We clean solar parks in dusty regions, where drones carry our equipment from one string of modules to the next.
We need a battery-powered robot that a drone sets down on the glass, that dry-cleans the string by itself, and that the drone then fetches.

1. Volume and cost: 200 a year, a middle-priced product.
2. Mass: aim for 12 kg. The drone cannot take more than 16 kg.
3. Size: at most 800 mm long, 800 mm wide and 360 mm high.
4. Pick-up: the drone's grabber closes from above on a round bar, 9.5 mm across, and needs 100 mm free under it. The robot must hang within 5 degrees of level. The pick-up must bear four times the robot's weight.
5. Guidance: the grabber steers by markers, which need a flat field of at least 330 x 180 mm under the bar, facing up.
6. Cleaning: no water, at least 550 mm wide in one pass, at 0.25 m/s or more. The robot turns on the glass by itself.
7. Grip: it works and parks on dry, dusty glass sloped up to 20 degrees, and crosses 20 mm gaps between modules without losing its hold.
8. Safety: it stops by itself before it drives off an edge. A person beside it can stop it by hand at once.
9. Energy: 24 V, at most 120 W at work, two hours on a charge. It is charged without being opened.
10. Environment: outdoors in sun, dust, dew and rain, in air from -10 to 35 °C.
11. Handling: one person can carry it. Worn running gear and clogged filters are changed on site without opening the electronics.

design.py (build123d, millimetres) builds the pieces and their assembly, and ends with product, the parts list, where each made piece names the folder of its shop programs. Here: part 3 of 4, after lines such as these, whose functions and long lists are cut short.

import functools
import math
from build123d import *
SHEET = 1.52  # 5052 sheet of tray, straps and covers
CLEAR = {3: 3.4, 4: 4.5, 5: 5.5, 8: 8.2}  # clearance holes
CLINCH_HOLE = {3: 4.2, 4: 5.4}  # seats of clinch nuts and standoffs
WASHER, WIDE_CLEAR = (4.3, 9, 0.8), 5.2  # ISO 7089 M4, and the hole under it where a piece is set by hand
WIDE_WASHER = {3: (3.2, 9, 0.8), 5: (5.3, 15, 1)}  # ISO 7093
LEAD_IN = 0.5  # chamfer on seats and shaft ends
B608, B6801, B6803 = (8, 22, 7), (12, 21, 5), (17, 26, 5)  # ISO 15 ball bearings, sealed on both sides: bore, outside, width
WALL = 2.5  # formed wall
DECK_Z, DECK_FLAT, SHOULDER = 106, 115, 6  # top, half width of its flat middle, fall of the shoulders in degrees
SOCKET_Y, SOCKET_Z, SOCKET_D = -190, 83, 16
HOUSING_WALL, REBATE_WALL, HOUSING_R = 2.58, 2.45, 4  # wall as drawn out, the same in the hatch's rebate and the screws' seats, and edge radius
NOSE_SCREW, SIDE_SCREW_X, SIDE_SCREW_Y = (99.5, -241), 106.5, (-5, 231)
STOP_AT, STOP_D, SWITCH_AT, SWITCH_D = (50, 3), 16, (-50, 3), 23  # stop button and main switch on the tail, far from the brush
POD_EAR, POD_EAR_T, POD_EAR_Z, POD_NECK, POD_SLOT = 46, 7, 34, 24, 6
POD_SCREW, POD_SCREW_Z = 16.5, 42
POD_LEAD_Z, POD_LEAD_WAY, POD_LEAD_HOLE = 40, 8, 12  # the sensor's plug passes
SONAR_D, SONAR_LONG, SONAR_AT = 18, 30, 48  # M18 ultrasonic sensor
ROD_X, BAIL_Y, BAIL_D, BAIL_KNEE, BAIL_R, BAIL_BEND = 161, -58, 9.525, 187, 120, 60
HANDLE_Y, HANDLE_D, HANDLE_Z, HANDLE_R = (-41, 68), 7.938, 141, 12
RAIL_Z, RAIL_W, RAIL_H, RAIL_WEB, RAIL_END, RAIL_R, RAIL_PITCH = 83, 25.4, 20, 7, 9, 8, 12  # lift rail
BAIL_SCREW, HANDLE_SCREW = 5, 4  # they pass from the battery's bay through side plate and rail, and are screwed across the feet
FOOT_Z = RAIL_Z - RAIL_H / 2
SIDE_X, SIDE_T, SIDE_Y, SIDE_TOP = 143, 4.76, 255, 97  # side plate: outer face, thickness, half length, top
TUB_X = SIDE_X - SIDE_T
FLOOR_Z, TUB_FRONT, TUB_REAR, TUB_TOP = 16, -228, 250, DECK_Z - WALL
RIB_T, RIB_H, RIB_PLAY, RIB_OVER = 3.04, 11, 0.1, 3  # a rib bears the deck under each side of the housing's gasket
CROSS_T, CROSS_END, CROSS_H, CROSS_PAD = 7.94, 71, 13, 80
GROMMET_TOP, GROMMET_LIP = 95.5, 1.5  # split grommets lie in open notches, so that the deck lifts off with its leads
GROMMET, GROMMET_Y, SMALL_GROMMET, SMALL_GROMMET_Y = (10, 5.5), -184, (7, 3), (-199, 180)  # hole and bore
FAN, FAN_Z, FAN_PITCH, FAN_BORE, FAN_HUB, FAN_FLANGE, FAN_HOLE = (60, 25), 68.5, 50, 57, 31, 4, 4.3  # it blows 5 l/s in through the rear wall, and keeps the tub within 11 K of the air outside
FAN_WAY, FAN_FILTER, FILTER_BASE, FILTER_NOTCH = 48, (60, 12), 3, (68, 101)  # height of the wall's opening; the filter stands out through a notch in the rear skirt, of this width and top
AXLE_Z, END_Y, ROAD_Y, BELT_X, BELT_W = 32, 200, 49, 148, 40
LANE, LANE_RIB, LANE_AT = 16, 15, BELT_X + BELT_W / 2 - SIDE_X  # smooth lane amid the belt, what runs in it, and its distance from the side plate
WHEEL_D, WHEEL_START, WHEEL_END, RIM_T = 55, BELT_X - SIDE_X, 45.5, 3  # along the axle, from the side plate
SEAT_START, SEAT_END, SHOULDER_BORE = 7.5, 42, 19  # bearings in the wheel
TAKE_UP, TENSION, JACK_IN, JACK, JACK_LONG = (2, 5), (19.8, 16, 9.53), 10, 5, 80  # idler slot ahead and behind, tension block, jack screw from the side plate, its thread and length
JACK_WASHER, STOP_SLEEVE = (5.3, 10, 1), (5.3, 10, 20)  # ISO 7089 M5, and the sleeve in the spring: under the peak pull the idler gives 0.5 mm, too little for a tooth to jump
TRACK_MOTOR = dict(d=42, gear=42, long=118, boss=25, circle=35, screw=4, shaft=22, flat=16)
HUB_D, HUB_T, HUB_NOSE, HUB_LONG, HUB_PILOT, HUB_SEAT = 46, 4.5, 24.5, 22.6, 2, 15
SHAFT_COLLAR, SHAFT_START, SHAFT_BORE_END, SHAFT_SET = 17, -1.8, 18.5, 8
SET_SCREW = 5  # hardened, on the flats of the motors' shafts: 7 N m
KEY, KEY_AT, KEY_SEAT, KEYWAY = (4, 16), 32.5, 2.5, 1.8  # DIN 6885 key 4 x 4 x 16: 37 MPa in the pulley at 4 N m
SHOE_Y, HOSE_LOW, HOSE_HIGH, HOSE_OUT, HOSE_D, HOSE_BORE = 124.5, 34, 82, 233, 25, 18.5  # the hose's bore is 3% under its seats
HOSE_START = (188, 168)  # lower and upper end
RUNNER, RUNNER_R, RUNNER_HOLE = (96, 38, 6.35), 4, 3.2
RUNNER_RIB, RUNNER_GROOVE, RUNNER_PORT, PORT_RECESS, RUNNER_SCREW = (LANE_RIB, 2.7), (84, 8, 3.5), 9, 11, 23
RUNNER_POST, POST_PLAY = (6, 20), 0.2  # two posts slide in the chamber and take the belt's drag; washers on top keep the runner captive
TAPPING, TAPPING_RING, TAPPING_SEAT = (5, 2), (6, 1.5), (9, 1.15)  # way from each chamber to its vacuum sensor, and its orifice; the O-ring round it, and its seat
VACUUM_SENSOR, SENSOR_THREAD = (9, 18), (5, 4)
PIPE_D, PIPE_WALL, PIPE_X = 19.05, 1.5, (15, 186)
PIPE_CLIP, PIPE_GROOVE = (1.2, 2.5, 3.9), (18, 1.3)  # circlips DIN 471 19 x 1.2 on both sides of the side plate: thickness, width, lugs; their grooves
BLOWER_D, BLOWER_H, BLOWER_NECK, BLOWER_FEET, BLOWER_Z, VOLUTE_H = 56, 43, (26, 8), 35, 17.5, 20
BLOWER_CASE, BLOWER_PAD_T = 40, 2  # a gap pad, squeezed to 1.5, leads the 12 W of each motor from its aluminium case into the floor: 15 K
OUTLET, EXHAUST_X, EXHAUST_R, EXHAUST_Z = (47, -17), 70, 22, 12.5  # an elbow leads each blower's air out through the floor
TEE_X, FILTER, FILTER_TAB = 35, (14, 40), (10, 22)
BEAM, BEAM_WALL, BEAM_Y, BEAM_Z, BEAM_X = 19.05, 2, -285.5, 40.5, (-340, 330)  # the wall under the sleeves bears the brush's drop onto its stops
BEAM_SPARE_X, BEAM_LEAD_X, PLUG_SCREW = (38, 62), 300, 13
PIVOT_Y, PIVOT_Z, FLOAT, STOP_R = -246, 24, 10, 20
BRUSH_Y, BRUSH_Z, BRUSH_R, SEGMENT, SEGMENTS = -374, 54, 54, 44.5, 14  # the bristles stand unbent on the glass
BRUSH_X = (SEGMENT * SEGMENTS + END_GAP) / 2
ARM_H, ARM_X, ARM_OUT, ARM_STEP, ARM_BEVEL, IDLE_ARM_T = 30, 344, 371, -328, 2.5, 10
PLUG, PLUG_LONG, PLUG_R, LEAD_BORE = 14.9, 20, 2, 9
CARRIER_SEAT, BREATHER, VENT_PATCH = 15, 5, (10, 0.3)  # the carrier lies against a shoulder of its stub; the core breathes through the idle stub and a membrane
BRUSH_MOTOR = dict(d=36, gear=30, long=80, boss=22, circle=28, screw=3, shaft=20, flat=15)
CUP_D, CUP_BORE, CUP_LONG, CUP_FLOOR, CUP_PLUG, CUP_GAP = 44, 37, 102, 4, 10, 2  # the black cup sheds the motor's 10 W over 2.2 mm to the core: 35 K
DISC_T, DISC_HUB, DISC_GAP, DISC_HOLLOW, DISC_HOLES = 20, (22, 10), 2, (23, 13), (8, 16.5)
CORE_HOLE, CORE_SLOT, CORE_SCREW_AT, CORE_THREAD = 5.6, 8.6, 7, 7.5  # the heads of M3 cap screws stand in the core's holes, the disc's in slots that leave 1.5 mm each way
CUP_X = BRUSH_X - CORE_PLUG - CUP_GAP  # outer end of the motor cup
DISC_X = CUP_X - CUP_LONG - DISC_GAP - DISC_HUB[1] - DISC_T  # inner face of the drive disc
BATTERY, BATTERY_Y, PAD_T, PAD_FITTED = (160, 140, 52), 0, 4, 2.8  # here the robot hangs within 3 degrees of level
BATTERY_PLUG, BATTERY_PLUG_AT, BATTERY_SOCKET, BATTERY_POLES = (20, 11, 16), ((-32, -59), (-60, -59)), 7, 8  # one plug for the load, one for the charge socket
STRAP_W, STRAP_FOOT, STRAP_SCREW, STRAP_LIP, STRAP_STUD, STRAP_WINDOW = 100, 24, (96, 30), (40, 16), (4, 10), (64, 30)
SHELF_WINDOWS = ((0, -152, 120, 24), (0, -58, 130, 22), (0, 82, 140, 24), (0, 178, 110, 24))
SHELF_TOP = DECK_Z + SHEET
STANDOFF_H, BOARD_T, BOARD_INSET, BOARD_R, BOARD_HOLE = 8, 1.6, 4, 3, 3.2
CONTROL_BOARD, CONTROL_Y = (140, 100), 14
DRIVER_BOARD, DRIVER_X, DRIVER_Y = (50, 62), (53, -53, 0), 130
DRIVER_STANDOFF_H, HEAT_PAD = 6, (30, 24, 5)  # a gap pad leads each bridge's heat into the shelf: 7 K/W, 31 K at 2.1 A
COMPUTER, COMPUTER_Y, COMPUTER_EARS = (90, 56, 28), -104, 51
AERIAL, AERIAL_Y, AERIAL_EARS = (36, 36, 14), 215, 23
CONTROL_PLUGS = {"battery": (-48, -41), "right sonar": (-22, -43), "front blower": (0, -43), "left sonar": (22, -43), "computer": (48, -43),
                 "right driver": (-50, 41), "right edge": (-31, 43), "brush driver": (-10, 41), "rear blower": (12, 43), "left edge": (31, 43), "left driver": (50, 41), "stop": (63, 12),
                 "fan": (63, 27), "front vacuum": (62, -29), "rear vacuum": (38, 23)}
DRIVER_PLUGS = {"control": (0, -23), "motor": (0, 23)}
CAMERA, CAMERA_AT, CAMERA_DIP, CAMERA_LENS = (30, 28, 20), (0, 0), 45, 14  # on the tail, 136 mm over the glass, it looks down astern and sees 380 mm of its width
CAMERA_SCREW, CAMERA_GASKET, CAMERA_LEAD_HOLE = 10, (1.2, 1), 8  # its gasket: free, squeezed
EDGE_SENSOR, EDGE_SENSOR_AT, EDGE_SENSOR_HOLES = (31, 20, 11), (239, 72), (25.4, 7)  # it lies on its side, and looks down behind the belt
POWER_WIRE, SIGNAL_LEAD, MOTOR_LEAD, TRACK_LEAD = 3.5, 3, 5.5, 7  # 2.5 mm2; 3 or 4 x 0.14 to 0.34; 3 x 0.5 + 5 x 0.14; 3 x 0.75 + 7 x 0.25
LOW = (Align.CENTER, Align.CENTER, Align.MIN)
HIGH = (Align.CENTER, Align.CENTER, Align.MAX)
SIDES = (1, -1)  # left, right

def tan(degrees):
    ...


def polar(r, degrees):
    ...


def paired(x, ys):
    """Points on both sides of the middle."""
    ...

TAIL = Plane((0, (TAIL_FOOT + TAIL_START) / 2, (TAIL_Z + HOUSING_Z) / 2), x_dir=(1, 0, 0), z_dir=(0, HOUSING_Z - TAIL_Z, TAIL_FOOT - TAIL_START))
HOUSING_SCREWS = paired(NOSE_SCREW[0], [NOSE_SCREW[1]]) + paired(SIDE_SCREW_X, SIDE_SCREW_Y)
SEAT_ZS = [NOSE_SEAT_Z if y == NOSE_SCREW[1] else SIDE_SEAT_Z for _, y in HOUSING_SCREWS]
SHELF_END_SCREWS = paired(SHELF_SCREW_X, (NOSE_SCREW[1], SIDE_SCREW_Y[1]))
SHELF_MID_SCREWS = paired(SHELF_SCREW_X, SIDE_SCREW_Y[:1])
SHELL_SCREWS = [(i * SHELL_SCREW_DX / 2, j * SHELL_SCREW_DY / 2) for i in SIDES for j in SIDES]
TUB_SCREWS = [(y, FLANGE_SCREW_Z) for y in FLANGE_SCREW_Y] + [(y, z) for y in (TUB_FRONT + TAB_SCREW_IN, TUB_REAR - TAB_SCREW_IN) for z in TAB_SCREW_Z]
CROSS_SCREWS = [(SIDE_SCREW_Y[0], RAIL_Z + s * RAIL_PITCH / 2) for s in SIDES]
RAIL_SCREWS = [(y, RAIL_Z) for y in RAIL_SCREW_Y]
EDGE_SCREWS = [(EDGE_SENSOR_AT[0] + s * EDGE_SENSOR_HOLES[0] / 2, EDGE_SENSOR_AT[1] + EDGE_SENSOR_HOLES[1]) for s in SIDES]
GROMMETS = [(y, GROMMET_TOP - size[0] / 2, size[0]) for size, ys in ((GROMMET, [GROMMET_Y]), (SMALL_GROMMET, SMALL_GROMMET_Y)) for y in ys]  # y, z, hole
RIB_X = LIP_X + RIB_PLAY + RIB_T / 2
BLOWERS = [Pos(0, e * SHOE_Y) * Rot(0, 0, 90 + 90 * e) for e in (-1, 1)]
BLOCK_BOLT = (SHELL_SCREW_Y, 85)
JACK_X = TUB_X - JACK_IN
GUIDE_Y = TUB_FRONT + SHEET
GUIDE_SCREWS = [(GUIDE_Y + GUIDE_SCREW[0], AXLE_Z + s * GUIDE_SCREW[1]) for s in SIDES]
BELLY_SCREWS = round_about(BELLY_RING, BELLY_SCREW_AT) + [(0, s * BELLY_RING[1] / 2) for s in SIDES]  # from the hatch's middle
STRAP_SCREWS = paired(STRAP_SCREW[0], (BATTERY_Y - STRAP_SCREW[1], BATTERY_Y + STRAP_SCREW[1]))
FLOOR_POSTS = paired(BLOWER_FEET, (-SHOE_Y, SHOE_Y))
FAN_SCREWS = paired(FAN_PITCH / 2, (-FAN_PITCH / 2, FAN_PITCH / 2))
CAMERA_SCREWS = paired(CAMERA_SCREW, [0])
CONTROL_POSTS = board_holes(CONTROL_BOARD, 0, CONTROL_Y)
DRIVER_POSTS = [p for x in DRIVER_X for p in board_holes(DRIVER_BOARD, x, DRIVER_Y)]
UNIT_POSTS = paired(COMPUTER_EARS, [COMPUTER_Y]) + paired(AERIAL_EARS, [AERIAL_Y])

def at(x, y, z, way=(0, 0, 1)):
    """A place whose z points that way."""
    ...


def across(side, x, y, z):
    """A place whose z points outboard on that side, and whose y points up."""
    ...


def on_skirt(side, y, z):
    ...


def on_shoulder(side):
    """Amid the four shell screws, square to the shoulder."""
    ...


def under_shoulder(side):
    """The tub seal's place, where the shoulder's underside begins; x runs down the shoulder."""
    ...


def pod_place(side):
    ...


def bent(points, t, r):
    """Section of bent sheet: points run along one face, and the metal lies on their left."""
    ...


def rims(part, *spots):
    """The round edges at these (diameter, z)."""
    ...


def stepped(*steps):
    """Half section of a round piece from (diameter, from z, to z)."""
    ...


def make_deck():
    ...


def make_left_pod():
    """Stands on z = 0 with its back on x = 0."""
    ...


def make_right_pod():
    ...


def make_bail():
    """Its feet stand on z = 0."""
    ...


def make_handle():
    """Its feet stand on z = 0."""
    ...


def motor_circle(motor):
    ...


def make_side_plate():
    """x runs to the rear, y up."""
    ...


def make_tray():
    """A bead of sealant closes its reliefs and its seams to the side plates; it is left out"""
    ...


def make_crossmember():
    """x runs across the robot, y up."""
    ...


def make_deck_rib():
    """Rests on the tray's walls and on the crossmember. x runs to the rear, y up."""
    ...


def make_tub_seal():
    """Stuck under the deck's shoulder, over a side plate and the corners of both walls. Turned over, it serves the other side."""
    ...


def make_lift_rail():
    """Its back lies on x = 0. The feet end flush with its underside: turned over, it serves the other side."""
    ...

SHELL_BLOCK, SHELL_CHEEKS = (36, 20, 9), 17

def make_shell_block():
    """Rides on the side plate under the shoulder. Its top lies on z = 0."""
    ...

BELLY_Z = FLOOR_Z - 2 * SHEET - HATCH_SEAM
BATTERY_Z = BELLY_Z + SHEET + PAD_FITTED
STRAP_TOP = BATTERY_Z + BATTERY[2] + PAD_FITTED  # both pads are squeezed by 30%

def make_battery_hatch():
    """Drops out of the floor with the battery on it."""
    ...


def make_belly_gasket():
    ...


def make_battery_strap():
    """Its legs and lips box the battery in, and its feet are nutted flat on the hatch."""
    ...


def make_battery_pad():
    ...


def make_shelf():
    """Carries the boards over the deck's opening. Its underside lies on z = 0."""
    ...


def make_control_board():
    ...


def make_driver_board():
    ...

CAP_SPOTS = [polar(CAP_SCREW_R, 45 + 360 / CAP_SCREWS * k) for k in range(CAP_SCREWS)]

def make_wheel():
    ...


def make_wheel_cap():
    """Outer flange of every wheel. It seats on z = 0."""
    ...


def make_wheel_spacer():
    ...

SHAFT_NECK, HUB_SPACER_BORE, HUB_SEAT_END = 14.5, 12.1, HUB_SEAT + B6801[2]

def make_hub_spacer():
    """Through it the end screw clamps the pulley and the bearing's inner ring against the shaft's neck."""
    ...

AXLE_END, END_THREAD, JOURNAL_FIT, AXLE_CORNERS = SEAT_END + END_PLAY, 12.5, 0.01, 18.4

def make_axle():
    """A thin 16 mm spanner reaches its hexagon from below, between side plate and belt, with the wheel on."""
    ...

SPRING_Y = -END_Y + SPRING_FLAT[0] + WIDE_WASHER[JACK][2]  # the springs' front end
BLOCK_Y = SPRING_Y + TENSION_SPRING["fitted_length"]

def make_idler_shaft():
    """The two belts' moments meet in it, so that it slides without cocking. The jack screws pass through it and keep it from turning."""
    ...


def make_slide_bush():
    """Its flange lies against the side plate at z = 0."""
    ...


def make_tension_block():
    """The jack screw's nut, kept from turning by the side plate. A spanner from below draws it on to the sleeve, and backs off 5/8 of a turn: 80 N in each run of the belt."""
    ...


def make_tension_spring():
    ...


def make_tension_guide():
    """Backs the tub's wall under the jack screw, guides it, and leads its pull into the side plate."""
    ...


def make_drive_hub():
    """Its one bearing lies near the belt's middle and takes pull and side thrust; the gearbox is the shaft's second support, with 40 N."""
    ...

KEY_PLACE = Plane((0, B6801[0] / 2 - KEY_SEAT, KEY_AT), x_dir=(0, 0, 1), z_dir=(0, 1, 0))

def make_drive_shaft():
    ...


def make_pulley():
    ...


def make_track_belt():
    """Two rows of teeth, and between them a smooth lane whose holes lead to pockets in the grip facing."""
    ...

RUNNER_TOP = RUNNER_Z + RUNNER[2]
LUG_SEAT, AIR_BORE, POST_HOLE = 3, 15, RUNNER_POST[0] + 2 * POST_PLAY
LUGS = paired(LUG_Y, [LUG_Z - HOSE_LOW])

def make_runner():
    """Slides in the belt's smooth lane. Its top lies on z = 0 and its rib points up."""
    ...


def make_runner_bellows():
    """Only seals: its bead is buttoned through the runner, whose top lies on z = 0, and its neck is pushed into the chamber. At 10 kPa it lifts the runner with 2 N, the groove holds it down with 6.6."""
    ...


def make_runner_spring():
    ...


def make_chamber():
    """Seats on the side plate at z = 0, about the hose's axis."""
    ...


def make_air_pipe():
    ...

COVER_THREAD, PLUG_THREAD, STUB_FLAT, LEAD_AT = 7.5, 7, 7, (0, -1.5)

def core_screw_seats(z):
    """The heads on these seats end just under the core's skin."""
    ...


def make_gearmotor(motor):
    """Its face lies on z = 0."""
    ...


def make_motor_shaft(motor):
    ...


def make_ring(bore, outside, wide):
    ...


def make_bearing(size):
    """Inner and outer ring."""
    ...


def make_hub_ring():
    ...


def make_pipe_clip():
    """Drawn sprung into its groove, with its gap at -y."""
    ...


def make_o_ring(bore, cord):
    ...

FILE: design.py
def make_lead_seal():
    """Closes the stub's bore round the lead. Its flange bears on z = 0."""
    with BuildPart() as seal:
        revolve(stepped((LEAD_BORE + 0.8, 0, 8), (LEAD_BORE + 3, -1.5, 0)))
        chamfer(rims(seal, (LEAD_BORE + 0.8, 8)), LEAD_IN)
        Cylinder(MOTOR_LEAD / 2, 20, mode=Mode.SUBTRACT)
    return seal.part


def make_key():
    with BuildPart() as key:
        with BuildSketch():
            SlotOverall(KEY[1] - 0.1, KEY[0] - 0.02)
        extrude(amount=KEY[0])
    return key.part


def make_hose():
    """Lies in the xz plane, as on the left side."""
    bend = (HOSE_HIGH - HOSE_LOW) / 2
    with BuildPart() as hose:
        with BuildLine(Plane.XZ):
            leg = Line((HOSE_START[0], HOSE_LOW), (HOSE_OUT, HOSE_LOW))
            turn = JernArc(leg @ 1, leg % 1, bend, 180)
            Line(turn @ 1, (HOSE_START[1], HOSE_HIGH))
        with BuildSketch(Plane((HOSE_START[0], 0, HOSE_LOW), z_dir=(1, 0, 0))):
            Circle(HOSE_D / 2)
            Circle(HOSE_BORE / 2, mode=Mode.SUBTRACT)
        sweep()
    return hose.part


BLOWER_TOP = BLOWER_Z + BLOWER_H
OUTLET_Z = BLOWER_TOP - VOLUTE_H / 2


def make_exhaust():
    """Stretched over the blower's outlet. It falls all the way, so that water runs out."""
    start = (BLOWER_D / 2 + 1, OUTLET_Z)
    with BuildPart() as elbow:
        with BuildLine(Plane.XZ):
            FilletPolyline(start, (EXHAUST_X, OUTLET_Z), (EXHAUST_X, EXHAUST_Z), radius=EXHAUST_R)
        with BuildSketch(Plane((start[0], 0, OUTLET_Z), z_dir=(1, 0, 0))):
            Circle(HOSE_D / 2)
            Circle(HOSE_BORE / 2, mode=Mode.SUBTRACT)
        sweep()
    return elbow.part


def make_tee():
    """Stretched over the blower's neck; its run lies along x."""
    rise, wall = HOSE_HIGH - BLOWER_TOP, (HOSE_D - HOSE_BORE) / 2
    with BuildPart() as tee:
        revolve(stepped((BLOWER_NECK[0] + 2 * wall, 0, BLOWER_NECK[1] + 3), (AIR_BORE + 2 * wall, 0, rise)))
        with Locations(at(0, 0, rise, (1, 0, 0))):
            Cylinder(HOSE_D / 2, 2 * TEE_X)
            Cylinder(HOSE_BORE / 2, 2 * TEE_X, mode=Mode.SUBTRACT)
        revolve(stepped((BLOWER_NECK[0] - 0.8, 0, BLOWER_NECK[1] + 0.5), (AIR_BORE, 0, rise)), mode=Mode.SUBTRACT)
    return tee.part


def make_filter():
    """A thimble that lies loose in the pipe, with its rim on z = 0 under the stretched hose and its pull tab outside the skirt. The mesh in its windows is left out"""
    d, long = FILTER
    with BuildPart() as thimble:
        revolve(stepped((PIPE_D, 0, 1.5), (PIPE_D - 2 * PIPE_WALL - 0.5, -5, 0), (d, -long, 0)))
        with Locations((0, d / 2 - 0.1, 0)):
            Box(FILTER_TAB[0], 1.5, FILTER_TAB[1], align=LOW)
        revolve(stepped((d - 2, 1 - long, 1.5)), mode=Mode.SUBTRACT)
        with Locations((0, 0, -7), Location((0, 0, -7), (0, 0, 90))):
            Box(d, d / 2 + 0.5, long - 10, align=HIGH, mode=Mode.SUBTRACT)
    return thimble.part


EAR_T = 2


def ears(reach):
    """Two screw lugs along x."""
    with BuildSketch() as lugs:
        SlotCenterToCenter(2 * reach, 10)
        with GridLocations(2 * reach, 1, 2, 1):
            Circle(CLEAR[3] / 2, mode=Mode.SUBTRACT)
    return lugs.sketch


FLOOR_POST_TOP = FLOOR_Z - SHEET + STANDOFF_H


def make_blower():
    """The air passes only the volute; the motor under it is sealed. The impeller is left out"""
    floor, outlet = BLOWER_H - VOLUTE_H, at(0, OUTLET[1], OUTLET_Z - BLOWER_Z, (1, 0, 0))
    with BuildPart() as blower:
        revolve(stepped((BLOWER_CASE, 0, BLOWER_H), (BLOWER_D, floor, BLOWER_H), (BLOWER_NECK[0], 0, BLOWER_H + BLOWER_NECK[1])))
        extrude(Plane.XY.offset(FLOOR_POST_TOP - BLOWER_Z) * ears(BLOWER_FEET), EAR_T)
        with Locations(outlet):
            Cylinder(PIPE_D / 2, OUTLET[0], align=LOW)
            Cylinder(AIR_BORE / 2, OUTLET[0], align=LOW, mode=Mode.SUBTRACT)
        revolve(stepped((BLOWER_D - 4, floor + 2, BLOWER_H - 2), (BLOWER_NECK[0] - 4, floor + 2, BLOWER_H + BLOWER_NECK[1])), mode=Mode.SUBTRACT)
    return blower.part


def make_blower_pad():
    with BuildPart() as pad:
        Cylinder(BLOWER_CASE / 2, BLOWER_PAD_T, align=LOW)
    return pad.part


def make_vacuum_sensor():
    """Its hexagon bears on z = 0, on a sealing face."""
    (flats, long), (d, thread) = VACUUM_SENSOR, SENSOR_THREAD
    with BuildPart() as sensor:
        with BuildSketch():
            RegularPolygon(flats / 2, 6, major_radius=False)
        extrude(amount=long / 3)
        revolve(stepped((d, -thread, 0), (flats, 0, long)))
        Cylinder(TAPPING[1] / 2, thread, align=HIGH, mode=Mode.SUBTRACT)
    return sensor.part


def fan_flange():
    with BuildSketch() as flange:
        RectangleRounded(FAN[0], FAN[0], 4)
        Circle(FAN_BORE / 2, mode=Mode.SUBTRACT)
    return flange.sketch


def make_fan():
    """It draws at z = 0 and blows toward +z. The blades are left out"""
    with BuildPart() as fan:
        for z in (0, FAN[1] - FAN_FLANGE):
            extrude(Plane.XY.offset(z) * fan_flange(), FAN_FLANGE)
        add(make_ring(FAN_BORE, FAN[0] - 0.4, FAN[1]))
        with Locations((0, 0, FAN[1])):
            Cylinder(FAN_HUB / 2, FAN[1] - 1, align=HIGH)
            with PolarLocations(FAN_BORE / 4 + 0.3, 3, 90):
                Box(FAN_BORE / 2, 4, 3, align=HIGH)
        with Locations(FAN_SCREWS):
            Cylinder(FAN_HOLE / 2, FAN[1], align=LOW, mode=Mode.SUBTRACT)
    return fan.part


def make_filter_base():
    """Finger guard of the fan's filter; it lies on z = 0."""
    with BuildPart() as base:
        with BuildSketch():
            add(fan_flange())
            with GridLocations(8, 1, 7, 1):
                Rectangle(1.5, FAN[0])
            with Locations(FAN_SCREWS):
                Circle(CLEAR[4] / 2, mode=Mode.SUBTRACT)
        extrude(amount=FILTER_BASE)
    return base.part


def make_filter_cover():
    """Snaps over the base, and is pulled off by hand to wash the mat. Its louvres shed rain. The mat is left out"""
    (side, deep), wall = FAN_FILTER, 1.2
    with BuildPart() as cover:
        with BuildSketch():
            RectangleRounded(side + 2 * wall, side + 2 * wall, 4 + wall)
        extrude(amount=deep)
        with BuildSketch():
            RectangleRounded(side, side, 4)
        extrude(amount=deep - 3, mode=Mode.SUBTRACT)
        with Locations([Pos(0, 5 * k, deep - 1.5) * Rot(40, 0, 0) for k in range(-5, 6)]):
            Box(side - 6, 3, 8, mode=Mode.SUBTRACT)
    return cover.part


def make_unit(size, reach):
    """A cased electronic unit with two lugs."""
    with BuildPart() as unit:
        with BuildSketch():
            RectangleRounded(*size[:2], 3)
        extrude(amount=size[2])
        chamfer(unit.edges().group_by(Axis.Z)[-1], 1)
        extrude(ears(reach), EAR_T)
    return unit.part

def make_camera():
    """A sealed wedge. Its back lies on z = 0, y runs down the tail, and its lens is in the lower face."""
    wide, long, high = CAMERA
    lean = 90 - CAMERA_DIP - math.degrees(math.asin(TAIL.z_dir.Z))
    chin = long / 2 - high * tan(lean)
    with BuildPart() as camera:
        with BuildSketch(Plane.YZ):
            Polygon((-long / 2, 0), (long / 2, 0), (chin, high), (-long / 2, high / 2), align=None)
        extrude(amount=wide / 2, both=True)
        fillet([edge for edge in camera.edges() if edge.center().Z > 1], 2)
        with Locations(at(0, (long / 2 + chin) / 2, high / 2, (0, *polar(1, lean)))):
            Cylinder(CAMERA_LENS / 2, 1.5, align=LOW)
        with Locations(CAMERA_SCREWS):
            Cylinder(3 / 2, 7, align=LOW, mode=Mode.SUBTRACT)
    return camera.part


def make_camera_gasket():
    with BuildPart() as pad:
        with BuildSketch():
            RectangleRounded(*CAMERA[:2], 2)
            Circle(CAMERA_LEAD_HOLE / 2, mode=Mode.SUBTRACT)
            with Locations(CAMERA_SCREWS):
                Circle(CLEAR[3] / 2, mode=Mode.SUBTRACT)
        extrude(amount=CAMERA_GASKET[0])
    return pad.part


def make_vent_patch():
    with BuildPart() as patch:
        Cylinder(VENT_PATCH[0] / 2, VENT_PATCH[1], align=LOW)
    return patch.part


def battery_plug_section(grip):
    with BuildSketch() as section:
        Rectangle(BATTERY_PLUG[0] + grip, BATTERY_PLUG[1] + grip)
        chamfer(section.vertices().group_by(Axis.X)[0], 3)  # keys it
    return section.sketch


def make_battery():
    with BuildPart() as battery:
        Box(*BATTERY, align=LOW)
        fillet(battery.edges(), 4)
        with BuildSketch(Plane.XY.offset(BATTERY[2])):
            with Locations(BATTERY_PLUG_AT):
                add(battery_plug_section(0))
        extrude(amount=-BATTERY_SOCKET, mode=Mode.SUBTRACT)
    return battery.part


def make_battery_plug():
    with BuildPart() as plug:
        extrude(battery_plug_section(0.04), BATTERY_PLUG[2])
        with GridLocations(BATTERY_POLES, 1, 2, 1):
            Cylinder(POWER_WIRE / 2 + 0.1, BATTERY_PLUG[2], align=LOW, mode=Mode.SUBTRACT)
    return plug.part


def make_heat_pad():
    with BuildPart() as pad:
        Box(*HEAT_PAD, align=LOW)
    return pad.part


def make_edge_sensor():
    """Its two lenses look along -y."""
    with BuildPart() as sensor:
        with BuildSketch():
            RectangleRounded(*EDGE_SENSOR[:2], 1)
            with Locations(paired(EDGE_SENSOR_HOLES[0] / 2, EDGE_SENSOR_HOLES[1:])):
                Circle(3.2 / 2, mode=Mode.SUBTRACT)
        extrude(amount=EDGE_SENSOR[2])
        with Locations([at(s * 3.5, -EDGE_SENSOR[1] / 2, EDGE_SENSOR[2] / 2, (0, -1, 0)) for s in SIDES]):
            Cylinder(2.5, 0.6, align=LOW)
    return sensor.part


def make_sonar():
    with BuildPart() as sonar:
        Cylinder(SONAR_D / 2, SONAR_LONG, align=LOW)
        chamfer(sonar.edges().filter_by(GeomType.CIRCLE), 1)
    return sonar.part


SWITCH_TABS, STOP_TABS = (3.5, 25), (6.66, 34)  # from the middle, and how far behind the panel they end
STOP_COLLAR, STOP_HEAD, STOP_RISE, STOP_TRAVEL, STOP_THREAD = (20, 5), (30, 14), 27, 4, 9.5
STOP_NUT_H, STOP_PANEL, STOP_BLOCK = 4, 2, (8.8, 17.8)  # as sold, its nut stands behind a 2 mm panel


def make_switch():
    """Sealed round rocker switch for a 23 mm hole"""
    with BuildPart() as switch:
        revolve(stepped((SWITCH_D - 0.3, -17, 0), (26, 0, 2.2), (19.2, 0, 5)))
        with BuildSketch(Plane.YZ):  # its two wings catch under the panel
            Polygon((1 - SWITCH_D / 2, -16), (SWITCH_D / 2 - 1, -16), (SWITCH_D / 2 + 0.7, -HOUSING_WALL), (-SWITCH_D / 2 - 0.7, -HOUSING_WALL), align=None)
        extrude(amount=2.5, both=True)
        with Locations([(s * SWITCH_TABS[0], 0, -17) for s in SIDES]):
            Box(0.8, 6.3, SWITCH_TABS[1] - 17, align=HIGH)
    return switch.part


def make_stop_body():
    """Stop button for a 16 mm hole. Its collar bears on z = 0."""
    with BuildPart() as body:
        revolve(stepped((STOP_COLLAR[0], 0, STOP_COLLAR[1]), (STOP_D, -STOP_THREAD, 0)))
        fillet(rims(body, STOP_COLLAR), 1.2)
        with Locations((0, 0, STOP_COLLAR[1])):
            Cylinder(0.41 * STOP_D + 0.15, 2 * STOP_TRAVEL + 2, mode=Mode.SUBTRACT)
    return body.part


def make_stop_head():
    with BuildPart() as head:
        revolve(stepped((STOP_HEAD[0], STOP_RISE - STOP_HEAD[1], STOP_RISE), (0.82 * STOP_D, STOP_COLLAR[1] - 0.8, STOP_RISE)))
        fillet(rims(head, (STOP_HEAD[0], STOP_RISE)), STOP_HEAD[1] / 2)
        fillet(rims(head, (STOP_HEAD[0], STOP_RISE - STOP_HEAD[1])), 1.5)
    return head.part


def make_stop_nut():
    with BuildPart() as nut:
        with BuildSketch(Plane.XY.offset(-STOP_PANEL)):
            Circle(STOP_COLLAR[0] / 2)
            Circle(STOP_D / 2, mode=Mode.SUBTRACT)
            with PolarLocations(STOP_COLLAR[0] / 2, 12):
                Circle(1, mode=Mode.SUBTRACT)
        extrude(amount=-STOP_NUT_H)
    return nut.part


def make_stop_contacts():
    with BuildPart() as contacts:
        with BuildSketch(Plane.XY.offset(-STOP_THREAD)):
            RectangleRounded(STOP_COLLAR[0], STOP_COLLAR[0], 2)
        extrude(amount=-6)
        with Locations([(s * STOP_BLOCK[0] / 2, 0, -STOP_THREAD) for s in SIDES]):
            Box(STOP_BLOCK[0] - 0.3, STOP_BLOCK[1], STOP_TABS[1] - 6 - STOP_THREAD, align=HIGH)
        with Locations([(x, s * STOP_TABS[0], -STOP_TABS[1]) for x in (-STOP_BLOCK[0] / 2, STOP_BLOCK[0] / 2) for s in SIDES]):
            Box(2.8, 0.5, 6, align=LOW)
    return contacts.part


SOCKET_FLANGE, SOCKET_NOSE, SOCKET_BACK, TETHER_T = (20, 3), (13, 11), (14, 10), 1.5


def make_socket():
    """It goes through the skirt from inside, with its lead on. Its nut, as high as the flange, bears on z = 0."""
    seat = -TETHER_T - WALL
    with BuildPart() as socket:
        revolve(stepped((SOCKET_BACK[0], seat - SOCKET_BACK[1], seat), (SOCKET_FLANGE[0], seat - SOCKET_FLANGE[1], seat), (SOCKET_D, seat, SOCKET_FLANGE[1]), (SOCKET_NOSE[0], 0, SOCKET_NOSE[1])))
        revolve(stepped((SOCKET_NOSE[0] - 3, SOCKET_FLANGE[1], SOCKET_NOSE[1])), mode=Mode.SUBTRACT)
    return socket.part


def make_plug():
    with BuildPart() as plug:
        revolve(stepped((18, 0, 14), (15, 0, 25), (17, 25, 28), (16, 28, 41), (10, 41, 45)))
        chamfer(rims(plug, (18, 14), (16, 41)), 1.2)
        revolve(stepped((SOCKET_NOSE[0], 0, SOCKET_NOSE[1] - SOCKET_FLANGE[1])), mode=Mode.SUBTRACT)
        with Locations((0, 0, 7)):  # grip flutes
            with PolarLocations(10, 10):
                Cylinder(1.6, 10, mode=Mode.SUBTRACT)
    return plug.part


def make_dust_cap(shut):
    """The seal under the socket's nut, with the cap on its tether: shut over the socket, or hanging."""
    drop, top = 26, TETHER_T + SOCKET_NOSE[1]
    with BuildPart() as cap:
        add(make_ring(SOCKET_D, SOCKET_FLANGE[0] + 2, TETHER_T))
        with BuildSketch(Plane.YZ):
            if shut:
                add(bent([(-7, top + TETHER_T), (-17, top + TETHER_T), (-17, 0), (-10, 0)], TETHER_T, 2))
            else:
                Polygon((-10, 0), (-10, TETHER_T), (6 - drop, 4 + TETHER_T), (6 - drop, 4), align=None)
        extrude(amount=2, both=True)
        with Locations((0, 0, TETHER_T + SOCKET_FLANGE[1] + 1) if shut else (0, -drop, 4)):
            Cylinder(SOCKET_NOSE[0] / 2 + 1.2, SOCKET_NOSE[1] - SOCKET_FLANGE[1] - 1 + TETHER_T, align=LOW)
        with Locations((0, 0, top) if shut else (0, -drop, top)):
            Cylinder(SOCKET_NOSE[0] / 2, SOCKET_NOSE[1] - SOCKET_FLANGE[1] - 1, align=HIGH, mode=Mode.SUBTRACT)
    return cap.part


def make_grommet(hole, bore, panel, lip):
    """The panel's face lies on z = 0. The slit of a split one is closed, and left out"""
    with BuildPart() as grommet:
        with Locations((0, 0, lip / 2), (0, 0, -panel - lip / 2)):
            Cylinder(hole / 2 + 2, lip)
        fillet(grommet.edges(), 0.4 * lip)
        Cylinder(hole / 2, panel, align=HIGH)
        Cylinder(bore / 2, 2 * (panel + lip), mode=Mode.SUBTRACT)
        fillet(rims(grommet, (bore, lip), (bore, -panel - lip)), 0.2 * lip)
    return grommet.part


# ================================================================ standard parts
def make_screw(norm, d, long):
    """ISO 4762 cap screw, ISO 7380 button head, ISO 10642 countersunk or ISO 4026 set screw."""
    r = d / 2
    shank = [(0, -long), (r - 0.1 * d, -long), (r, 0.1 * d - long)]
    head, key = {
        "ISO4762": ([(r, 0), (0.75 * d + 0.5, 0), (0.75 * d + 0.5, 0.9 * d), (0.65 * d + 0.5, d), (0, d)], d / 2 + 1),
        "ISO7380": ([(r, 0), (0.95 * d, 0), (0.95 * d, 0.08 * d), (0.75 * d, 0.36 * d), (0.42 * d, 0.55 * d), (0, 0.55 * d)], d / 2 + 0.5),
        "ISO10642": ([(r, -0.62 * d), (1.12 * d, 0), (0, 0)], d / 2 + 0.5),
        "ISO4026": ([(r, 0), (0, 0)], d / 2),
    }[norm]
    with BuildPart() as screw:
        with BuildSketch(Plane.XZ):
            Polygon(*shank, *head, align=None)
        revolve()
        with BuildSketch(Plane.XY.offset(head[-1][1])):
            RegularPolygon(key / 2, 6, major_radius=False)
        extrude(amount=-0.36 * d, mode=Mode.SUBTRACT)
    return screw.part


def make_hex_bolt(d, flats, long):
    with BuildPart() as bolt:
        with BuildSketch():
            RegularPolygon(flats / 2, 6, major_radius=False)
        extrude(amount=0.7 * d)
        Cylinder(d / 2, long, align=HIGH)
        chamfer(bolt.edges().group_by(Axis.Z)[0], 0.1 * d)
    return bolt.part


def make_nut(d, flats, high, collar=0):
    with BuildPart() as nut:
        with BuildSketch():
            RegularPolygon(flats / 2, 6, major_radius=False)
        extrude(amount=high)
        if collar:
            Cylinder(0.46 * flats, high + collar, align=LOW)
        Cylinder(d / 2, high + collar, align=LOW, mode=Mode.SUBTRACT)
    return nut.part


def make_clinch_nut():
    with BuildPart() as nut:
        revolve(stepped((CLINCH_HOLE[3], -0.9, 0), (6.3, 0, 1.5)))
        Cylinder(3 / 2, 4, mode=Mode.SUBTRACT)
    return nut.part


def make_insert():
    with BuildPart() as insert:
        Cylinder(5 / 2, 6, align=HIGH)
        Cylinder(4 / 2, 6, align=HIGH, mode=Mode.SUBTRACT)
    return insert.part


def make_pin(d, long):
    with BuildPart() as pin:
        Cylinder(d / 2, long, align=LOW)
        chamfer(pin.edges().filter_by(GeomType.CIRCLE), 0.3)
    return pin.part


# ================================================================ cables
def lead(d, *corners, bodies=("chassis",), finish="black rubber"):
    """A cable along straight runs through these corners, with bends of three diameters' radius. The last body named carries the rest of it."""
    points = [Vector(c) for c in corners]
    runs = [b - a for a, b in zip(points, points[1:])]
    owner = [bodies[min(k, len(bodies) - 1)] for k in range(len(points))]
    through = [(owner[0], points[0], runs[0])]
    for k, (a, b) in enumerate(zip(runs, runs[1:]), 1):
        back = max(3.05 * d * tan(a.get_angle(b) / 2), d)
        through += [(owner[k], points[k] - a.normalized() * back, a), (owner[k], points[k] + b.normalized() * back, b)]
    through.append((owner[-1], points[-1], runs[-1]))
    return {"d": d, "finish": finish, "through": [[body, [round(v, 2) for v in p], [round(v, 3) for v in way.normalized()]] for body, p, way in through]}


def harness():
    """The routes inside are."""
    board_top, driver_top = (DECK_Z + high + BOARD_T for high in (STANDOFF_H, DRIVER_STANDOFF_H))
    low, loop, high, under, under_rib = 136, 142, 154, 98, 87  # heights: the loops over the boards, and the runs under the shelf and under the deck's ribs
    nose, front, middle, rear = (w[1] for w in SHELF_WINDOWS)
    plug = {name: (x, y + CONTROL_Y) for name, (x, y) in CONTROL_PLUGS.items()}
    motor_plug, control_plug = (DRIVER_Y + DRIVER_PLUGS[k][1] for k in ("motor", "control"))
    (load_x, charge_x), py, pz = (p[0] for p in BATTERY_PLUG_AT), BATTERY_Y + BATTERY_PLUG_AT[0][1], BATTERY_Z + BATTERY[2] - BATTERY_SOCKET
    plus, minus = (load_x + s * BATTERY_POLES / 2 for s in SIDES)
    computer_z, computer_front, computer_rear = DECK_Z + STANDOFF_H + 12, COMPUTER_Y - COMPUTER[1] / 2, COMPUTER_Y + COMPUTER[1] / 2
    fan_y = TUB_REAR - SHEET - FAN[1] + FAN_FLANGE / 2
    (bx, by), (sx, sy), (gy, gz, _), sonar_way, edge_way = plug["battery"], plug["stop"], *GROMMETS

    def down(spot, y, z):
        """From a plug on the control board over to a window of the shelf, and down through it."""
        return [(*spot, board_top), (*spot, loop), (spot[0], y, loop), (spot[0], y, z)]

    def tab(spot, x, y, deep, lead_in):
        """Straight on to a terminal behind the tail."""
        return [tuple(TAIL.from_local_coords((spot[0] + x, spot[1] + y, -deep - back))) for back in (lead_in, 0)]

    def to_socket(s):
        """Under the rib and through the grommet, to the back of a skirt's socket."""
        back = [tuple((on_skirt(s, SOCKET_Y, SOCKET_Z) * Pos(0, 0, -WALL - SOCKET_BACK[1] - more)).position) for more in (8, 0)]
        return [(s * 96, gy, under_rib), (s * (TUB_X - 8), gy, gz), (s * (SIDE_X + 8), gy, gz), *back]

    def to_sensor(name, s, y, *corners):
        """From a plug that a pair of vacuum sensors share, to the back of one."""
        spot = (plug[name][0] + s * 1.6, plug[name][1])
        return lead(SIGNAL_LEAD, (*spot, board_top), (*spot, low), *corners, (s * 102, y, HOSE_LOW), (s * (TUB_X - VACUUM_SENSOR[1]), y, HOSE_LOW))

    def through_plate(s, way):
        y, z, _ = way
        return [(s * 88, y, under_rib), (s * 118, y, under_rib), (s * (TUB_X - 7), y, z), (s * 160, y, z)]

    cables = [  # the battery's leads loop back over it, so that its plugs follow it out of the floor
        lead(POWER_WIRE, (plus, py, pz), (plus, py, 90), (plus, 22, 82), (24, 22, 82), (24, 56, 82), (-61, 56, 82), (-61, middle, 82), (-61, middle, high - 4), (-84, 105, high - 4), (-84, 188, high - 4),
             (-60, 188, 118), *tab(SWITCH_AT, -SWITCH_TABS[0], 0, SWITCH_TABS[1], 14), finish="red rubber"),
        lead(POWER_WIRE, (bx - 2.5, by, board_top), (bx - 2.5, by, loop), (-74, by, loop), (-74, 176, loop), (-44, 188, 128), *tab(SWITCH_AT, SWITCH_TABS[0], 0, SWITCH_TABS[1], 18), finish="red rubber"),
        lead(POWER_WIRE, *down((bx + 2.5, by), front + 6, 84), (bx + 2.5, 0, 76), (-70, 0, 76), (-70, 34, 76), (minus, 34, 76), (minus, -20, 82), (minus, py, 90), (minus, py, pz)),
        lead(MOTOR_LEAD, (charge_x, py, pz + BATTERY_PLUG[2]), (charge_x, py, under - 2), (charge_x, -32, under - 2), (charge_x, -16, 84), (charge_x, 44, 84), (-96, 44, 84), (-96, -60, 84), (-96, -100, under), (-96, -145, under), *to_socket(-1)),
        *[lead(1.6, (sx + s * 1.25, sy, board_top), (sx + s * 1.25, sy, loop), (sx + 4 + s * 1.25, 190, loop), *tab(STOP_AT, STOP_BLOCK[0] / 2, s * STOP_TABS[0], STOP_TABS[1], 10)) for s in SIDES],
        lead(SIGNAL_LEAD, (*plug["computer"], board_top), (*plug["computer"], loop + 4), (34, -55, loop + 4), (34, -55, computer_z), (34, computer_rear, computer_z)),
        lead(SIGNAL_LEAD, *tab(CAMERA_AT, 0, 0, -CAMERA_GASKET[1], 18)[::-1], (-37, 228, low), (-37, computer_rear, low)),
        lead(SIGNAL_LEAD, (*plug["fan"], board_top), (*plug["fan"], low - 2), (58, middle, low - 2), (58, middle, under), (58, 205, under), (52, fan_y, 90), (FAN[0] / 2, fan_y, 90)),
        to_sensor("front vacuum", 1, -SHOE_Y, (58, front, low), (58, front, 86), (102, -100, 62)),
        to_sensor("front vacuum", -1, -SHOE_Y, (48, front - 4, low), (48, front - 4, 88), (20, -91, 74), (-102, -91, 74)),
        to_sensor("rear vacuum", 1, SHOE_Y, (44, middle - 6, low), (44, middle - 6, 82), (102, 100, 62)),
        to_sensor("rear vacuum", -1, SHOE_Y, (35, middle + 9, low), (35, middle + 9, 68), (-102, middle + 9, 68)),
        lead(2, (AERIAL[0] / 2, AERIAL_Y - 15, computer_z - 8), (81, AERIAL_Y - 15, computer_z - 8), (81, -60, computer_z - 4), (70, COMPUTER_Y + 16, computer_z), (COMPUTER[0] / 2, COMPUTER_Y + 16, computer_z)),
        lead(SIGNAL_LEAD, *down(plug["front blower"], front, 80), (0, -84, 80), (0, -84, BLOWER_Z + 12), (0, BLOWER_D / 2 - 8 - SHOE_Y, BLOWER_Z + 12)),
        lead(SIGNAL_LEAD, *down(plug["rear blower"], middle + 2, BLOWER_Z + 12), (0, SHOE_Y - BLOWER_D / 2 + 8, BLOWER_Z + 12)),
        *[lead(MOTOR_LEAD, (*plug[name + " driver"], board_top), (*plug[name + " driver"], high), (x, control_plug, high), (x, control_plug, driver_top)) for name, x in zip(("left", "right", "brush"), DRIVER_X)],
        lead(MOTOR_LEAD, (0, motor_plug, driver_top), (0, motor_plug, high), (78, 120, high), (78, -100, loop), (52, nose, loop), (52, nose, under_rib), *to_socket(1)),
    ]
    for s, side, x in zip(SIDES, ("left", "right"), DRIVER_X):
        pod = [tuple((pod_place(s) * Pos(out, 0, z)).position) for out, z in ((-26, POD_LEAD_Z), (SONAR_AT, POD_LEAD_Z), (SONAR_AT, SONAR_LONG))]
        sensor = (s * (SIDE_X + EDGE_SENSOR[2] / 2), EDGE_SENSOR_AT[0])
        cables += [
            lead(TRACK_LEAD, (x, motor_plug, driver_top), (x, motor_plug, high), (s * 18, rear + 2, high), (s * 18, rear + 2, 92), (s * 40, END_Y, 66), (s * 40, END_Y, AXLE_Z + TRACK_MOTOR["d"] / 2)),
            lead(SIGNAL_LEAD, *down(plug[side + " sonar"], front, under), (s * 84, -100, under), (s * 84, -165, under), *through_plate(s, sonar_way), *pod),
            lead(SIGNAL_LEAD, *down(plug[side + " edge"], middle, under), (s * 70, 105, under), (s * 70, 145, under), *through_plate(s, edge_way), (*sensor, edge_way[1]), (*sensor, EDGE_SENSOR_AT[1] + EDGE_SENSOR[1] / 2)),
        ]
    tip = (on_skirt(1, SOCKET_Y, SOCKET_Z) * Pos(0, 0, TETHER_T + SOCKET_FLANGE[1] + 45)).position
    inlet, pocket, bore_z = BEAM_LEAD_X - 1.2, ARM_OUT - 3.4, BEAM_Z + LEAD_AT[1] - 1.7  # a tie on the lead under the beam's grommet takes its pull; it is left out
    cables.append(lead(MOTOR_LEAD, tuple(tip), (298, SOCKET_Y, tip.Z + 1.5), (BEAM_LEAD_X + 2, BEAM_Y + 14, 88), (inlet, BEAM_Y, 72), (inlet, BEAM_Y, bore_z), (pocket, BEAM_Y, bore_z), (pocket, BRUSH_Y, BRUSH_Z),
                       (CUP_X - CUP_LONG + CUP_FLOOR + BRUSH_MOTOR["long"], BRUSH_Y, BRUSH_Z), bodies=("chassis", "chassis", "brush frame"), finish="grey rubber"))
    return cables


# ================================================================ assembly
if __name__ == "__main__":
    screw = functools.cache(make_screw)
    free = [across(s, SIDE_X, y, AXLE_Z) for s in SIDES for y in (-END_Y, -ROAD_Y, ROAD_Y)]
    driven = [across(s, SIDE_X, END_Y, AXLE_Z) for s in SIDES]
    shoes = [across(s, SIDE_X, e * SHOE_Y, HOSE_LOW) for s in SIDES for e in (-1, 1)]
    runners = [p * Plane((0, RUNNER_TOP - HOSE_LOW, LANE_AT), x_dir=(1, 0, 0), z_dir=(0, -1, 0)).location for p in shoes]
    jacks = [at(s * JACK_X, TUB_FRONT, AXLE_Z, (0, -1, 0)) for s in SIDES]
    pipes = [across(s, PIPE_X[0], e * SHOE_Y, HOSE_HIGH) for s in SIDES for e in (-1, 1)]
    pods = [pod_place(s) for s in SIDES]
    sockets = [on_skirt(s, SOCKET_Y, SOCKET_Z) for s in SIDES]
    shoulders = [on_shoulder(s) * Pos(0, 0, -WALL) for s in SIDES]
    pivots = [across(s, SIDE_X - SIDE_T / 2, PIVOT_Y, PIVOT_Z) for s in SIDES]
    ends = [across(s, BRUSH_X, BRUSH_Y, BRUSH_Z) for s in SIDES]
    drive_arm, idle_arm = across(1, BEAM_X[1], BEAM_Y, BEAM_Z), across(-1, -BEAM_X[0], BEAM_Y, BEAM_Z)
    cup, disc = across(1, CUP_X, BRUSH_Y, BRUSH_Z), across(1, DISC_X, BRUSH_Y, BRUSH_Z)
    brush_motor = cup * Pos(0, 0, CUP_FLOOR - CUP_LONG) * Rot(0, 180, 0)
    flip, board_z, driver_z = Rot(180, 0, 0), DECK_Z + STANDOFF_H, DECK_Z + DRIVER_STANDOFF_H
    stop, camera = TAIL.location * Pos(STOP_AT), TAIL.location * Pos(CAMERA_AT)
    road = [p for k, p in enumerate(free) if k % 3]
    posts = [p * Pos(s * RUNNER_SCREW, 0, 0) * flip for p in runners for s in SIDES]
    take_ups = [Plane((s * JACK_X, SPRING_Y, AXLE_Z), x_dir=(1, 0, 0), z_dir=(0, 1, 0)).location for s in SIDES]
    inlet = Plane((0, TUB_REAR, FAN_Z), x_dir=(-1, 0, 0), z_dir=(0, 1, 0)).location
    seats = [Pos(x, y, z) for (x, y), z in zip(HOUSING_SCREWS, SEAT_ZS)]
    wheel_seats = [p * Pos(0, 0, z) for p in free for z in (SEAT_START, SEAT_END - B608[2])]
    hub_seats = [p * Pos(0, 0, HUB_SEAT) for p in driven]
    core_seats = [p * Pos(0, 0, -B6803[2]) for p in ends]
    core_screws = [p * seat for p, z in ((ends[0], -CORE_SCREW_AT), (disc, DISC_T / 2), (ends[1], -CORE_SCREW_AT)) for seat in core_screw_seats(z)]
    (wheel_inner, wheel_outer), (hub_inner, hub_outer), (core_inner, core_outer) = (make_bearing(b) for b in (B608, B6801, B6803))

    def copies(piece, places):
        return [place * piece for place in places]

    assembly = Compound(children=[
        Location() * make_tray(),  # Tray-1
        *copies(make_side_plate(), [across(1, x, 0, 0) for x in (TUB_X, -SIDE_X)]),  # Side plate
        *copies(screw("ISO7380", 4, 6), [across(s, TUB_X - SHEET, y, z) * flip for s in SIDES for y, z in TUB_SCREWS]),  # Tray screw
        *copies(make_clinch_nut(), [Pos(x, y, TUB_TOP - SHEET) * flip for x, y in HOUSING_SCREWS + SHELF_END_SCREWS if y != SIDE_SCREW_Y[0]] + [Pos(x, BATTERY_Y + y, FLOOR_Z) for x, y in BELLY_SCREWS]),  # Clinch nut
        *copies(make_ring(3, CLINCH_HOLE[3], STANDOFF_H), [Pos(x, y, FLOOR_Z - SHEET) for x, y in FLOOR_POSTS]),  # Floor standoff
        Plane.XZ.offset(-SIDE_SCREW_Y[0] - CROSS_T / 2).location * make_crossmember(),  # Crossmember-1
        *copies(make_deck_rib(), [across(1, s * RIB_X - RIB_T / 2, 0, 0) for s in SIDES]),  # Deck rib
        *copies(make_lift_rail(), [Pos(s * SIDE_X, 0, RAIL_Z) * Rot(0, 90 - 90 * s, 0) for s in SIDES]),  # Lift rail
        *copies(screw("ISO4762", 4, 20), [across(s, SIDE_X + RAIL_WEB, y, z) for s in SIDES for y, z in CROSS_SCREWS]),  # Rail screw
        *copies(screw("ISO4762", 4, 30), [across(s, SIDE_X + RAIL_W, y, z) for s in SIDES for y, z in RAIL_SCREWS]),  # Lift screw
        *copies(make_grommet(*GROMMET, SIDE_T, GROMMET_LIP), [across(s, SIDE_X, *GROMMETS[0][:2]) for s in SIDES]),  # Grommet
        *copies(make_grommet(*SMALL_GROMMET, SIDE_T, GROMMET_LIP), [across(s, SIDE_X, y, z) for s in SIDES for y, z, _ in GROMMETS[1:]]),  # Small grommet
        *copies(make_shell_block(), shoulders),  # Shell block
        *copies(make_insert(), [p * Pos(x, y) for p in shoulders for x, y in SHELL_SCREWS]),  # Block insert
        *copies(screw("ISO4762", 4, 25), [across(s, SIDE_X - (SIDE_T + SHELL_CHEEKS) / 2, *BLOCK_BOLT) * flip for s in SIDES]),  # Block bolt
        *copies(make_nut(4, 7, 3.2, 1.8), [across(s, SIDE_X + (SHELL_CHEEKS - SIDE_T) / 2, *BLOCK_BOLT) for s in SIDES]),  # Block nut
        *copies(make_gearmotor(TRACK_MOTOR), [p * Pos(0, 0, -SIDE_T) for p in driven]),  # Track motor
        *copies(make_motor_shaft(TRACK_MOTOR), [p * Pos(0, 0, -SIDE_T) * Rot(0, 0, 180) for p in driven]),  # Track motor shaft
        *copies(make_drive_shaft(), driven),  # Drive shaft
        *copies(screw("ISO4026", SET_SCREW, 5), [p * at(0, -3 - 5, SHAFT_SET, (0, -1, 0)) for p in driven]),  # Shaft set screw
        *copies(make_drive_hub(), driven),  # Drive hub
        *copies(hub_inner, hub_seats),  # Hub bearing inner
        *copies(hub_outer, hub_seats),  # Hub bearing outer
        *copies(make_hub_spacer(), [p * Pos(0, 0, HUB_SEAT_END) for p in driven]),  # Hub spacer
        *copies(make_hub_ring(), [p * Pos(0, 0, HUB_SEAT_END) for p in driven]),  # Hub ring
        *copies(screw("ISO10642", 4, 16), [p * Pos(x, y, HUB_T) for p in driven for x, y in motor_circle(TRACK_MOTOR)]),  # Hub screw
        *copies(make_key(), [p * KEY_PLACE.location for p in driven]),  # Key
        *copies(make_pulley(), driven),  # Drive pulley
        *copies(make_axle(), road),  # Axle
        across(1, 0, -END_Y, AXLE_Z) * Rot(0, 0, 90) * make_idler_shaft(),  # Idler shaft-1
        *copies(make_slide_bush(), [across(s, TUB_X, -END_Y, AXLE_Z) for s in SIDES]),  # Slide bush
        *copies(make_ring(*WIDE_WASHER[JACK]), [p * flip for p in take_ups]),  # Spring washer
        *copies(make_tension_spring(), take_ups),  # Tension spring
        *copies(make_ring(*STOP_SLEEVE), [p * Pos(0, 0, BLOCK_Y - SPRING_Y - STOP_SLEEVE[2]) for p in take_ups]),  # Stop sleeve
        *copies(make_tension_block(), [p * Pos(0, 0, BLOCK_Y - SPRING_Y) for p in take_ups]),  # Tension block
        *copies(make_tension_guide(), [Plane((s * TUB_X, GUIDE_Y, AXLE_Z), x_dir=(0, 1, 0), z_dir=(-s, 0, 0)).location for s in SIDES]),  # Tension guide
        *copies(screw("ISO7380", 4, 16), [across(s, SIDE_X, y, z) for s in SIDES for y, z in GUIDE_SCREWS]),  # Guide screw
        *copies(make_ring(*JACK_WASHER), jacks),  # Jack washer
        *copies(make_hex_bolt(JACK, 8, JACK_LONG), [p * Pos(0, 0, JACK_WASHER[2]) for p in jacks]),  # Jack screw
        *copies(make_nut(8, 13, 6.8, 2.4), [p * Pos(0, 0, -SIDE_T) * flip for p in road]),  # Axle nut
        *copies(make_wheel(), free),  # Wheel
        *copies(wheel_inner, wheel_seats),  # Wheel bearing inner
        *copies(wheel_outer, wheel_seats),  # Wheel bearing outer
        *copies(make_wheel_spacer(), [p * Pos(0, 0, SEAT_START + B608[2]) for p in free]),  # Wheel spacer
        *copies(make_ring(4.3, 12, 1), [p * Pos(0, 0, AXLE_END) for p in free]),  # End washer
        *copies(make_ring(4.3, 16, 1.2), [p * Pos(0, 0, SEAT_END) for p in driven]),  # Pulley washer
        *copies(screw("ISO7380", 4, 12), [p * Pos(0, 0, AXLE_END + 1) for p in free] + [p * Pos(0, 0, SEAT_END + 1.2) for p in driven]),  # End screw
        *copies(make_wheel_cap(), [p * Pos(0, 0, WHEEL_END) for p in free + driven]),  # Wheel cap
        *copies(screw("ISO10642", 3, 10), [p * Pos(x, y, WHEEL_END + RIM_T) for p in free + driven for x, y in CAP_SPOTS]),  # Cap screw
        *copies(make_track_belt(), [across(s, BELT_X, 0, AXLE_Z) for s in SIDES]),  # Track belt
        *copies(make_chamber(), shoes),  # Suction chamber
        *copies(make_runner(), runners),  # Runner
        *copies(make_runner_bellows(), [p * flip for p in runners]),  # Runner bellows
        *copies(make_runner_spring(), posts),  # Runner spring
        *copies(make_ring(3, *RUNNER_POST), posts),  # Runner post
        *copies(make_ring(*WIDE_WASHER[3]), [p * Pos(0, 0, RUNNER_POST[1]) for p in posts]),  # Keeper washer
        *copies(screw("ISO7380", 3, 6), [p * Pos(0, 0, RUNNER_POST[1] + WIDE_WASHER[3][2]) for p in posts]),  # Keeper screw

        *copies(make_o_ring(*TAPPING_RING), [p * Pos(0, 0, TAPPING_SEAT[1] / 2) for p in shoes]),  # Tapping ring
        *copies(make_vacuum_sensor(), [p * Pos(0, 0, -SIDE_T) * flip for p in shoes]),  # Vacuum sensor
        *copies(screw("ISO7380", 3, 8), [p * Pos(s * RUNNER_SCREW, 0, RUNNER[2] - RUNNER_GROOVE[2]) for p in runners for s in SIDES]),  # Runner screw
        *copies(make_ring(*WASHER), [p * Pos(x, y, LUG_SEAT) for p in shoes for x, y in LUGS]),  # Chamber washer
        *copies(screw("ISO4762", 4, 8), [p * Pos(x, y, LUG_SEAT + WASHER[2]) for p in shoes for x, y in LUGS]),  # Chamber screw
        *copies(make_blower(), [p * Pos(0, 0, BLOWER_Z) for p in BLOWERS]),  # Blower
        *copies(make_blower_pad(), [p * Pos(0, 0, FLOOR_Z) for p in BLOWERS]),  # Blower pad
        *copies(make_exhaust(), [p * Pos(0, OUTLET[1], 0) for p in BLOWERS]),  # Exhaust elbow
        *copies(make_tee(), [Pos(0, e * SHOE_Y, BLOWER_TOP) for e in (-1, 1)]),  # Hose tee
        *copies(make_air_pipe(), pipes),  # Air pipe
        *copies(make_pipe_clip(), [p * Pos(0, 0, x - PIPE_X[0]) for p in pipes for x in (TUB_X - PIPE_CLIP[0], SIDE_X)]),  # Pipe clip
        *copies(make_filter(), [p * Pos(0, 0, PIPE_X[1] - PIPE_X[0]) for p in pipes]),  # Intake filter
        *copies(make_hose(), [Pos(0, e * SHOE_Y, 0) * Rot(0, 0, 90 - 90 * s) for s in SIDES for e in (-1, 1)]),  # Hose
        inlet * Pos(0, 0, -SHEET) * flip * make_fan(),  # Fan-1
        inlet * make_filter_base(),  # Fan guard-1
        inlet * make_filter_cover(),  # Fan filter cover-1
        *copies(screw("ISO7380", 4, 16), [inlet * Pos(x, y, FILTER_BASE) for x, y in FAN_SCREWS]),  # Fan screw
        *copies(make_nut(4, 7, 3.2, 1.8), [inlet * Pos(x, y, -SHEET - FAN_FLANGE) * flip for x, y in FAN_SCREWS]),  # Fan nut
        *copies(screw("ISO7380", 3, 8), [Pos(x, y, FLOOR_POST_TOP + EAR_T) for x, y in FLOOR_POSTS]),  # Floor screw
        *copies(make_battery_pad(), [Pos(0, BATTERY_Y, z) for z in (BELLY_Z + SHEET, STRAP_TOP - PAD_T)]),  # Battery pad
        Pos(0, BATTERY_Y, BELLY_Z) * make_battery_hatch(),  # Battery hatch-1
        Pos(0, BATTERY_Y, BELLY_Z + SHEET) * make_belly_gasket(),  # Belly gasket-1
        *copies(screw("ISO7380", 3, 8), [Pos(x, BATTERY_Y + y, BELLY_Z) * flip for x, y in BELLY_SCREWS]),  # Hatch screw
        Pos(0, BATTERY_Y, BATTERY_Z) * make_battery(),  # Battery-1
        *copies(make_battery_plug(), [Pos(x, BATTERY_Y + y, BATTERY_Z + BATTERY[2] - BATTERY_SOCKET) for x, y in BATTERY_PLUG_AT]),  # Battery plug
        Pos(0, BATTERY_Y, 0) * make_battery_strap(),  # Battery strap-1
        *copies(make_pin(*STRAP_STUD), [Pos(x, y, BELLY_Z) for x, y in STRAP_SCREWS]),  # Strap stud
        *copies(make_ring(*WASHER), [Pos(x, y, BELLY_Z + 2 * SHEET) for x, y in STRAP_SCREWS]),  # Strap washer
        *copies(make_nut(4, 7, 3.2, 1.8), [Pos(x, y, BELLY_Z + 2 * SHEET + WASHER[2]) for x, y in STRAP_SCREWS]),  # Strap nut
        *copies(make_edge_sensor(), [across(s, SIDE_X, *EDGE_SENSOR_AT) for s in SIDES]),  # Rear edge sensor
        *copies(screw("ISO4762", 3, 16), [across(s, SIDE_X + EDGE_SENSOR[2], y, z) for s in SIDES for y, z in EDGE_SCREWS]),  # Sensor screw
        Location() * make_deck(),  # Deck shell-1
        *copies(make_tub_seal(), [under_shoulder(s) for s in SIDES]),  # Tub seal
        *copies(screw("ISO7380", 4, 10), [p * Pos(x, y, WALL) for p in shoulders for x, y in SHELL_SCREWS]),  # Shell screw
        pods[0] * make_left_pod(),  # Left pod-1
        pods[1] * make_right_pod(),  # Right pod-1
        *copies(make_sonar(), [p * Pos(SONAR_AT, 0, 0) for p in pods]),  # Ultrasonic edge sensor
        *copies(screw("ISO7380", 3, 12), [p * at(-WALL, s * POD_SCREW, POD_SCREW_Z, (-1, 0, 0)) for p in pods for s in SIDES]),  # Pod screw
        *copies(make_nut(3, 5.5, 2.4), [p * across(1, POD_EAR_T, s * POD_SCREW, POD_SCREW_Z) for p in pods for s in SIDES]),  # Pod nut
        sockets[0] * Pos(0, 0, TETHER_T) * make_socket(),  # Brush socket-1
        sockets[1] * Pos(0, 0, TETHER_T) * make_socket(),  # Charge socket-1
        sockets[0] * Pos(0, 0, TETHER_T) * make_nut(SOCKET_D, 19, SOCKET_FLANGE[1]),  # Brush socket nut-1
        sockets[1] * Pos(0, 0, TETHER_T) * make_nut(SOCKET_D, 19, SOCKET_FLANGE[1]),  # Charge socket nut-1
        sockets[0] * make_dust_cap(False),  # Open dust cap-1
        sockets[1] * make_dust_cap(True),  # Shut dust cap-1
        sockets[0] * Pos(0, 0, TETHER_T + SOCKET_FLANGE[1]) * make_plug(),  # Brush plug-1
        Pos(0, BAIL_Y, FOOT_Z) * make_bail(),  # Bail-1
        *copies(make_handle(), [Pos(s * ROD_X, 0, FOOT_Z) for s in SIDES]),  # Handle
        *copies(screw("ISO4762", BAIL_SCREW, 30), [across(s, TUB_X, BAIL_Y, RAIL_Z) * flip for s in SIDES]),  # Bail screw
        *copies(screw("ISO4762", HANDLE_SCREW, 30), [across(s, TUB_X, y, RAIL_Z) * flip for s in SIDES for y in HANDLE_Y]),  # Handle screw
        Pos(0, 0, DECK_Z) * make_shelf(),  # Board shelf-1
        *copies(make_ring(3, CLINCH_HOLE[3], STANDOFF_H), [Pos(x, y, DECK_Z) for x, y in CONTROL_POSTS + UNIT_POSTS]),  # Shelf standoff
        *copies(make_ring(3, CLINCH_HOLE[3], DRIVER_STANDOFF_H), [Pos(x, y, DECK_Z) for x, y in DRIVER_POSTS]),  # Driver standoff
        *copies(screw("ISO7380", 3, 8), [Pos(x, y, SHELF_TOP) for x, y in SHELF_END_SCREWS + SHELF_MID_SCREWS]),  # Shelf screw
        Pos(0, CONTROL_Y, board_z) * make_control_board(),  # Control board-1
        *copies(make_heat_pad(), [Pos(x, DRIVER_Y, SHELF_TOP) for x in DRIVER_X]),  # Heat pad
        *copies(make_driver_board(), [Pos(x, DRIVER_Y, driver_z) for x in DRIVER_X]),  # Driver board
        Pos(0, COMPUTER_Y, board_z) * make_unit(COMPUTER, COMPUTER_EARS),  # Vision computer-1
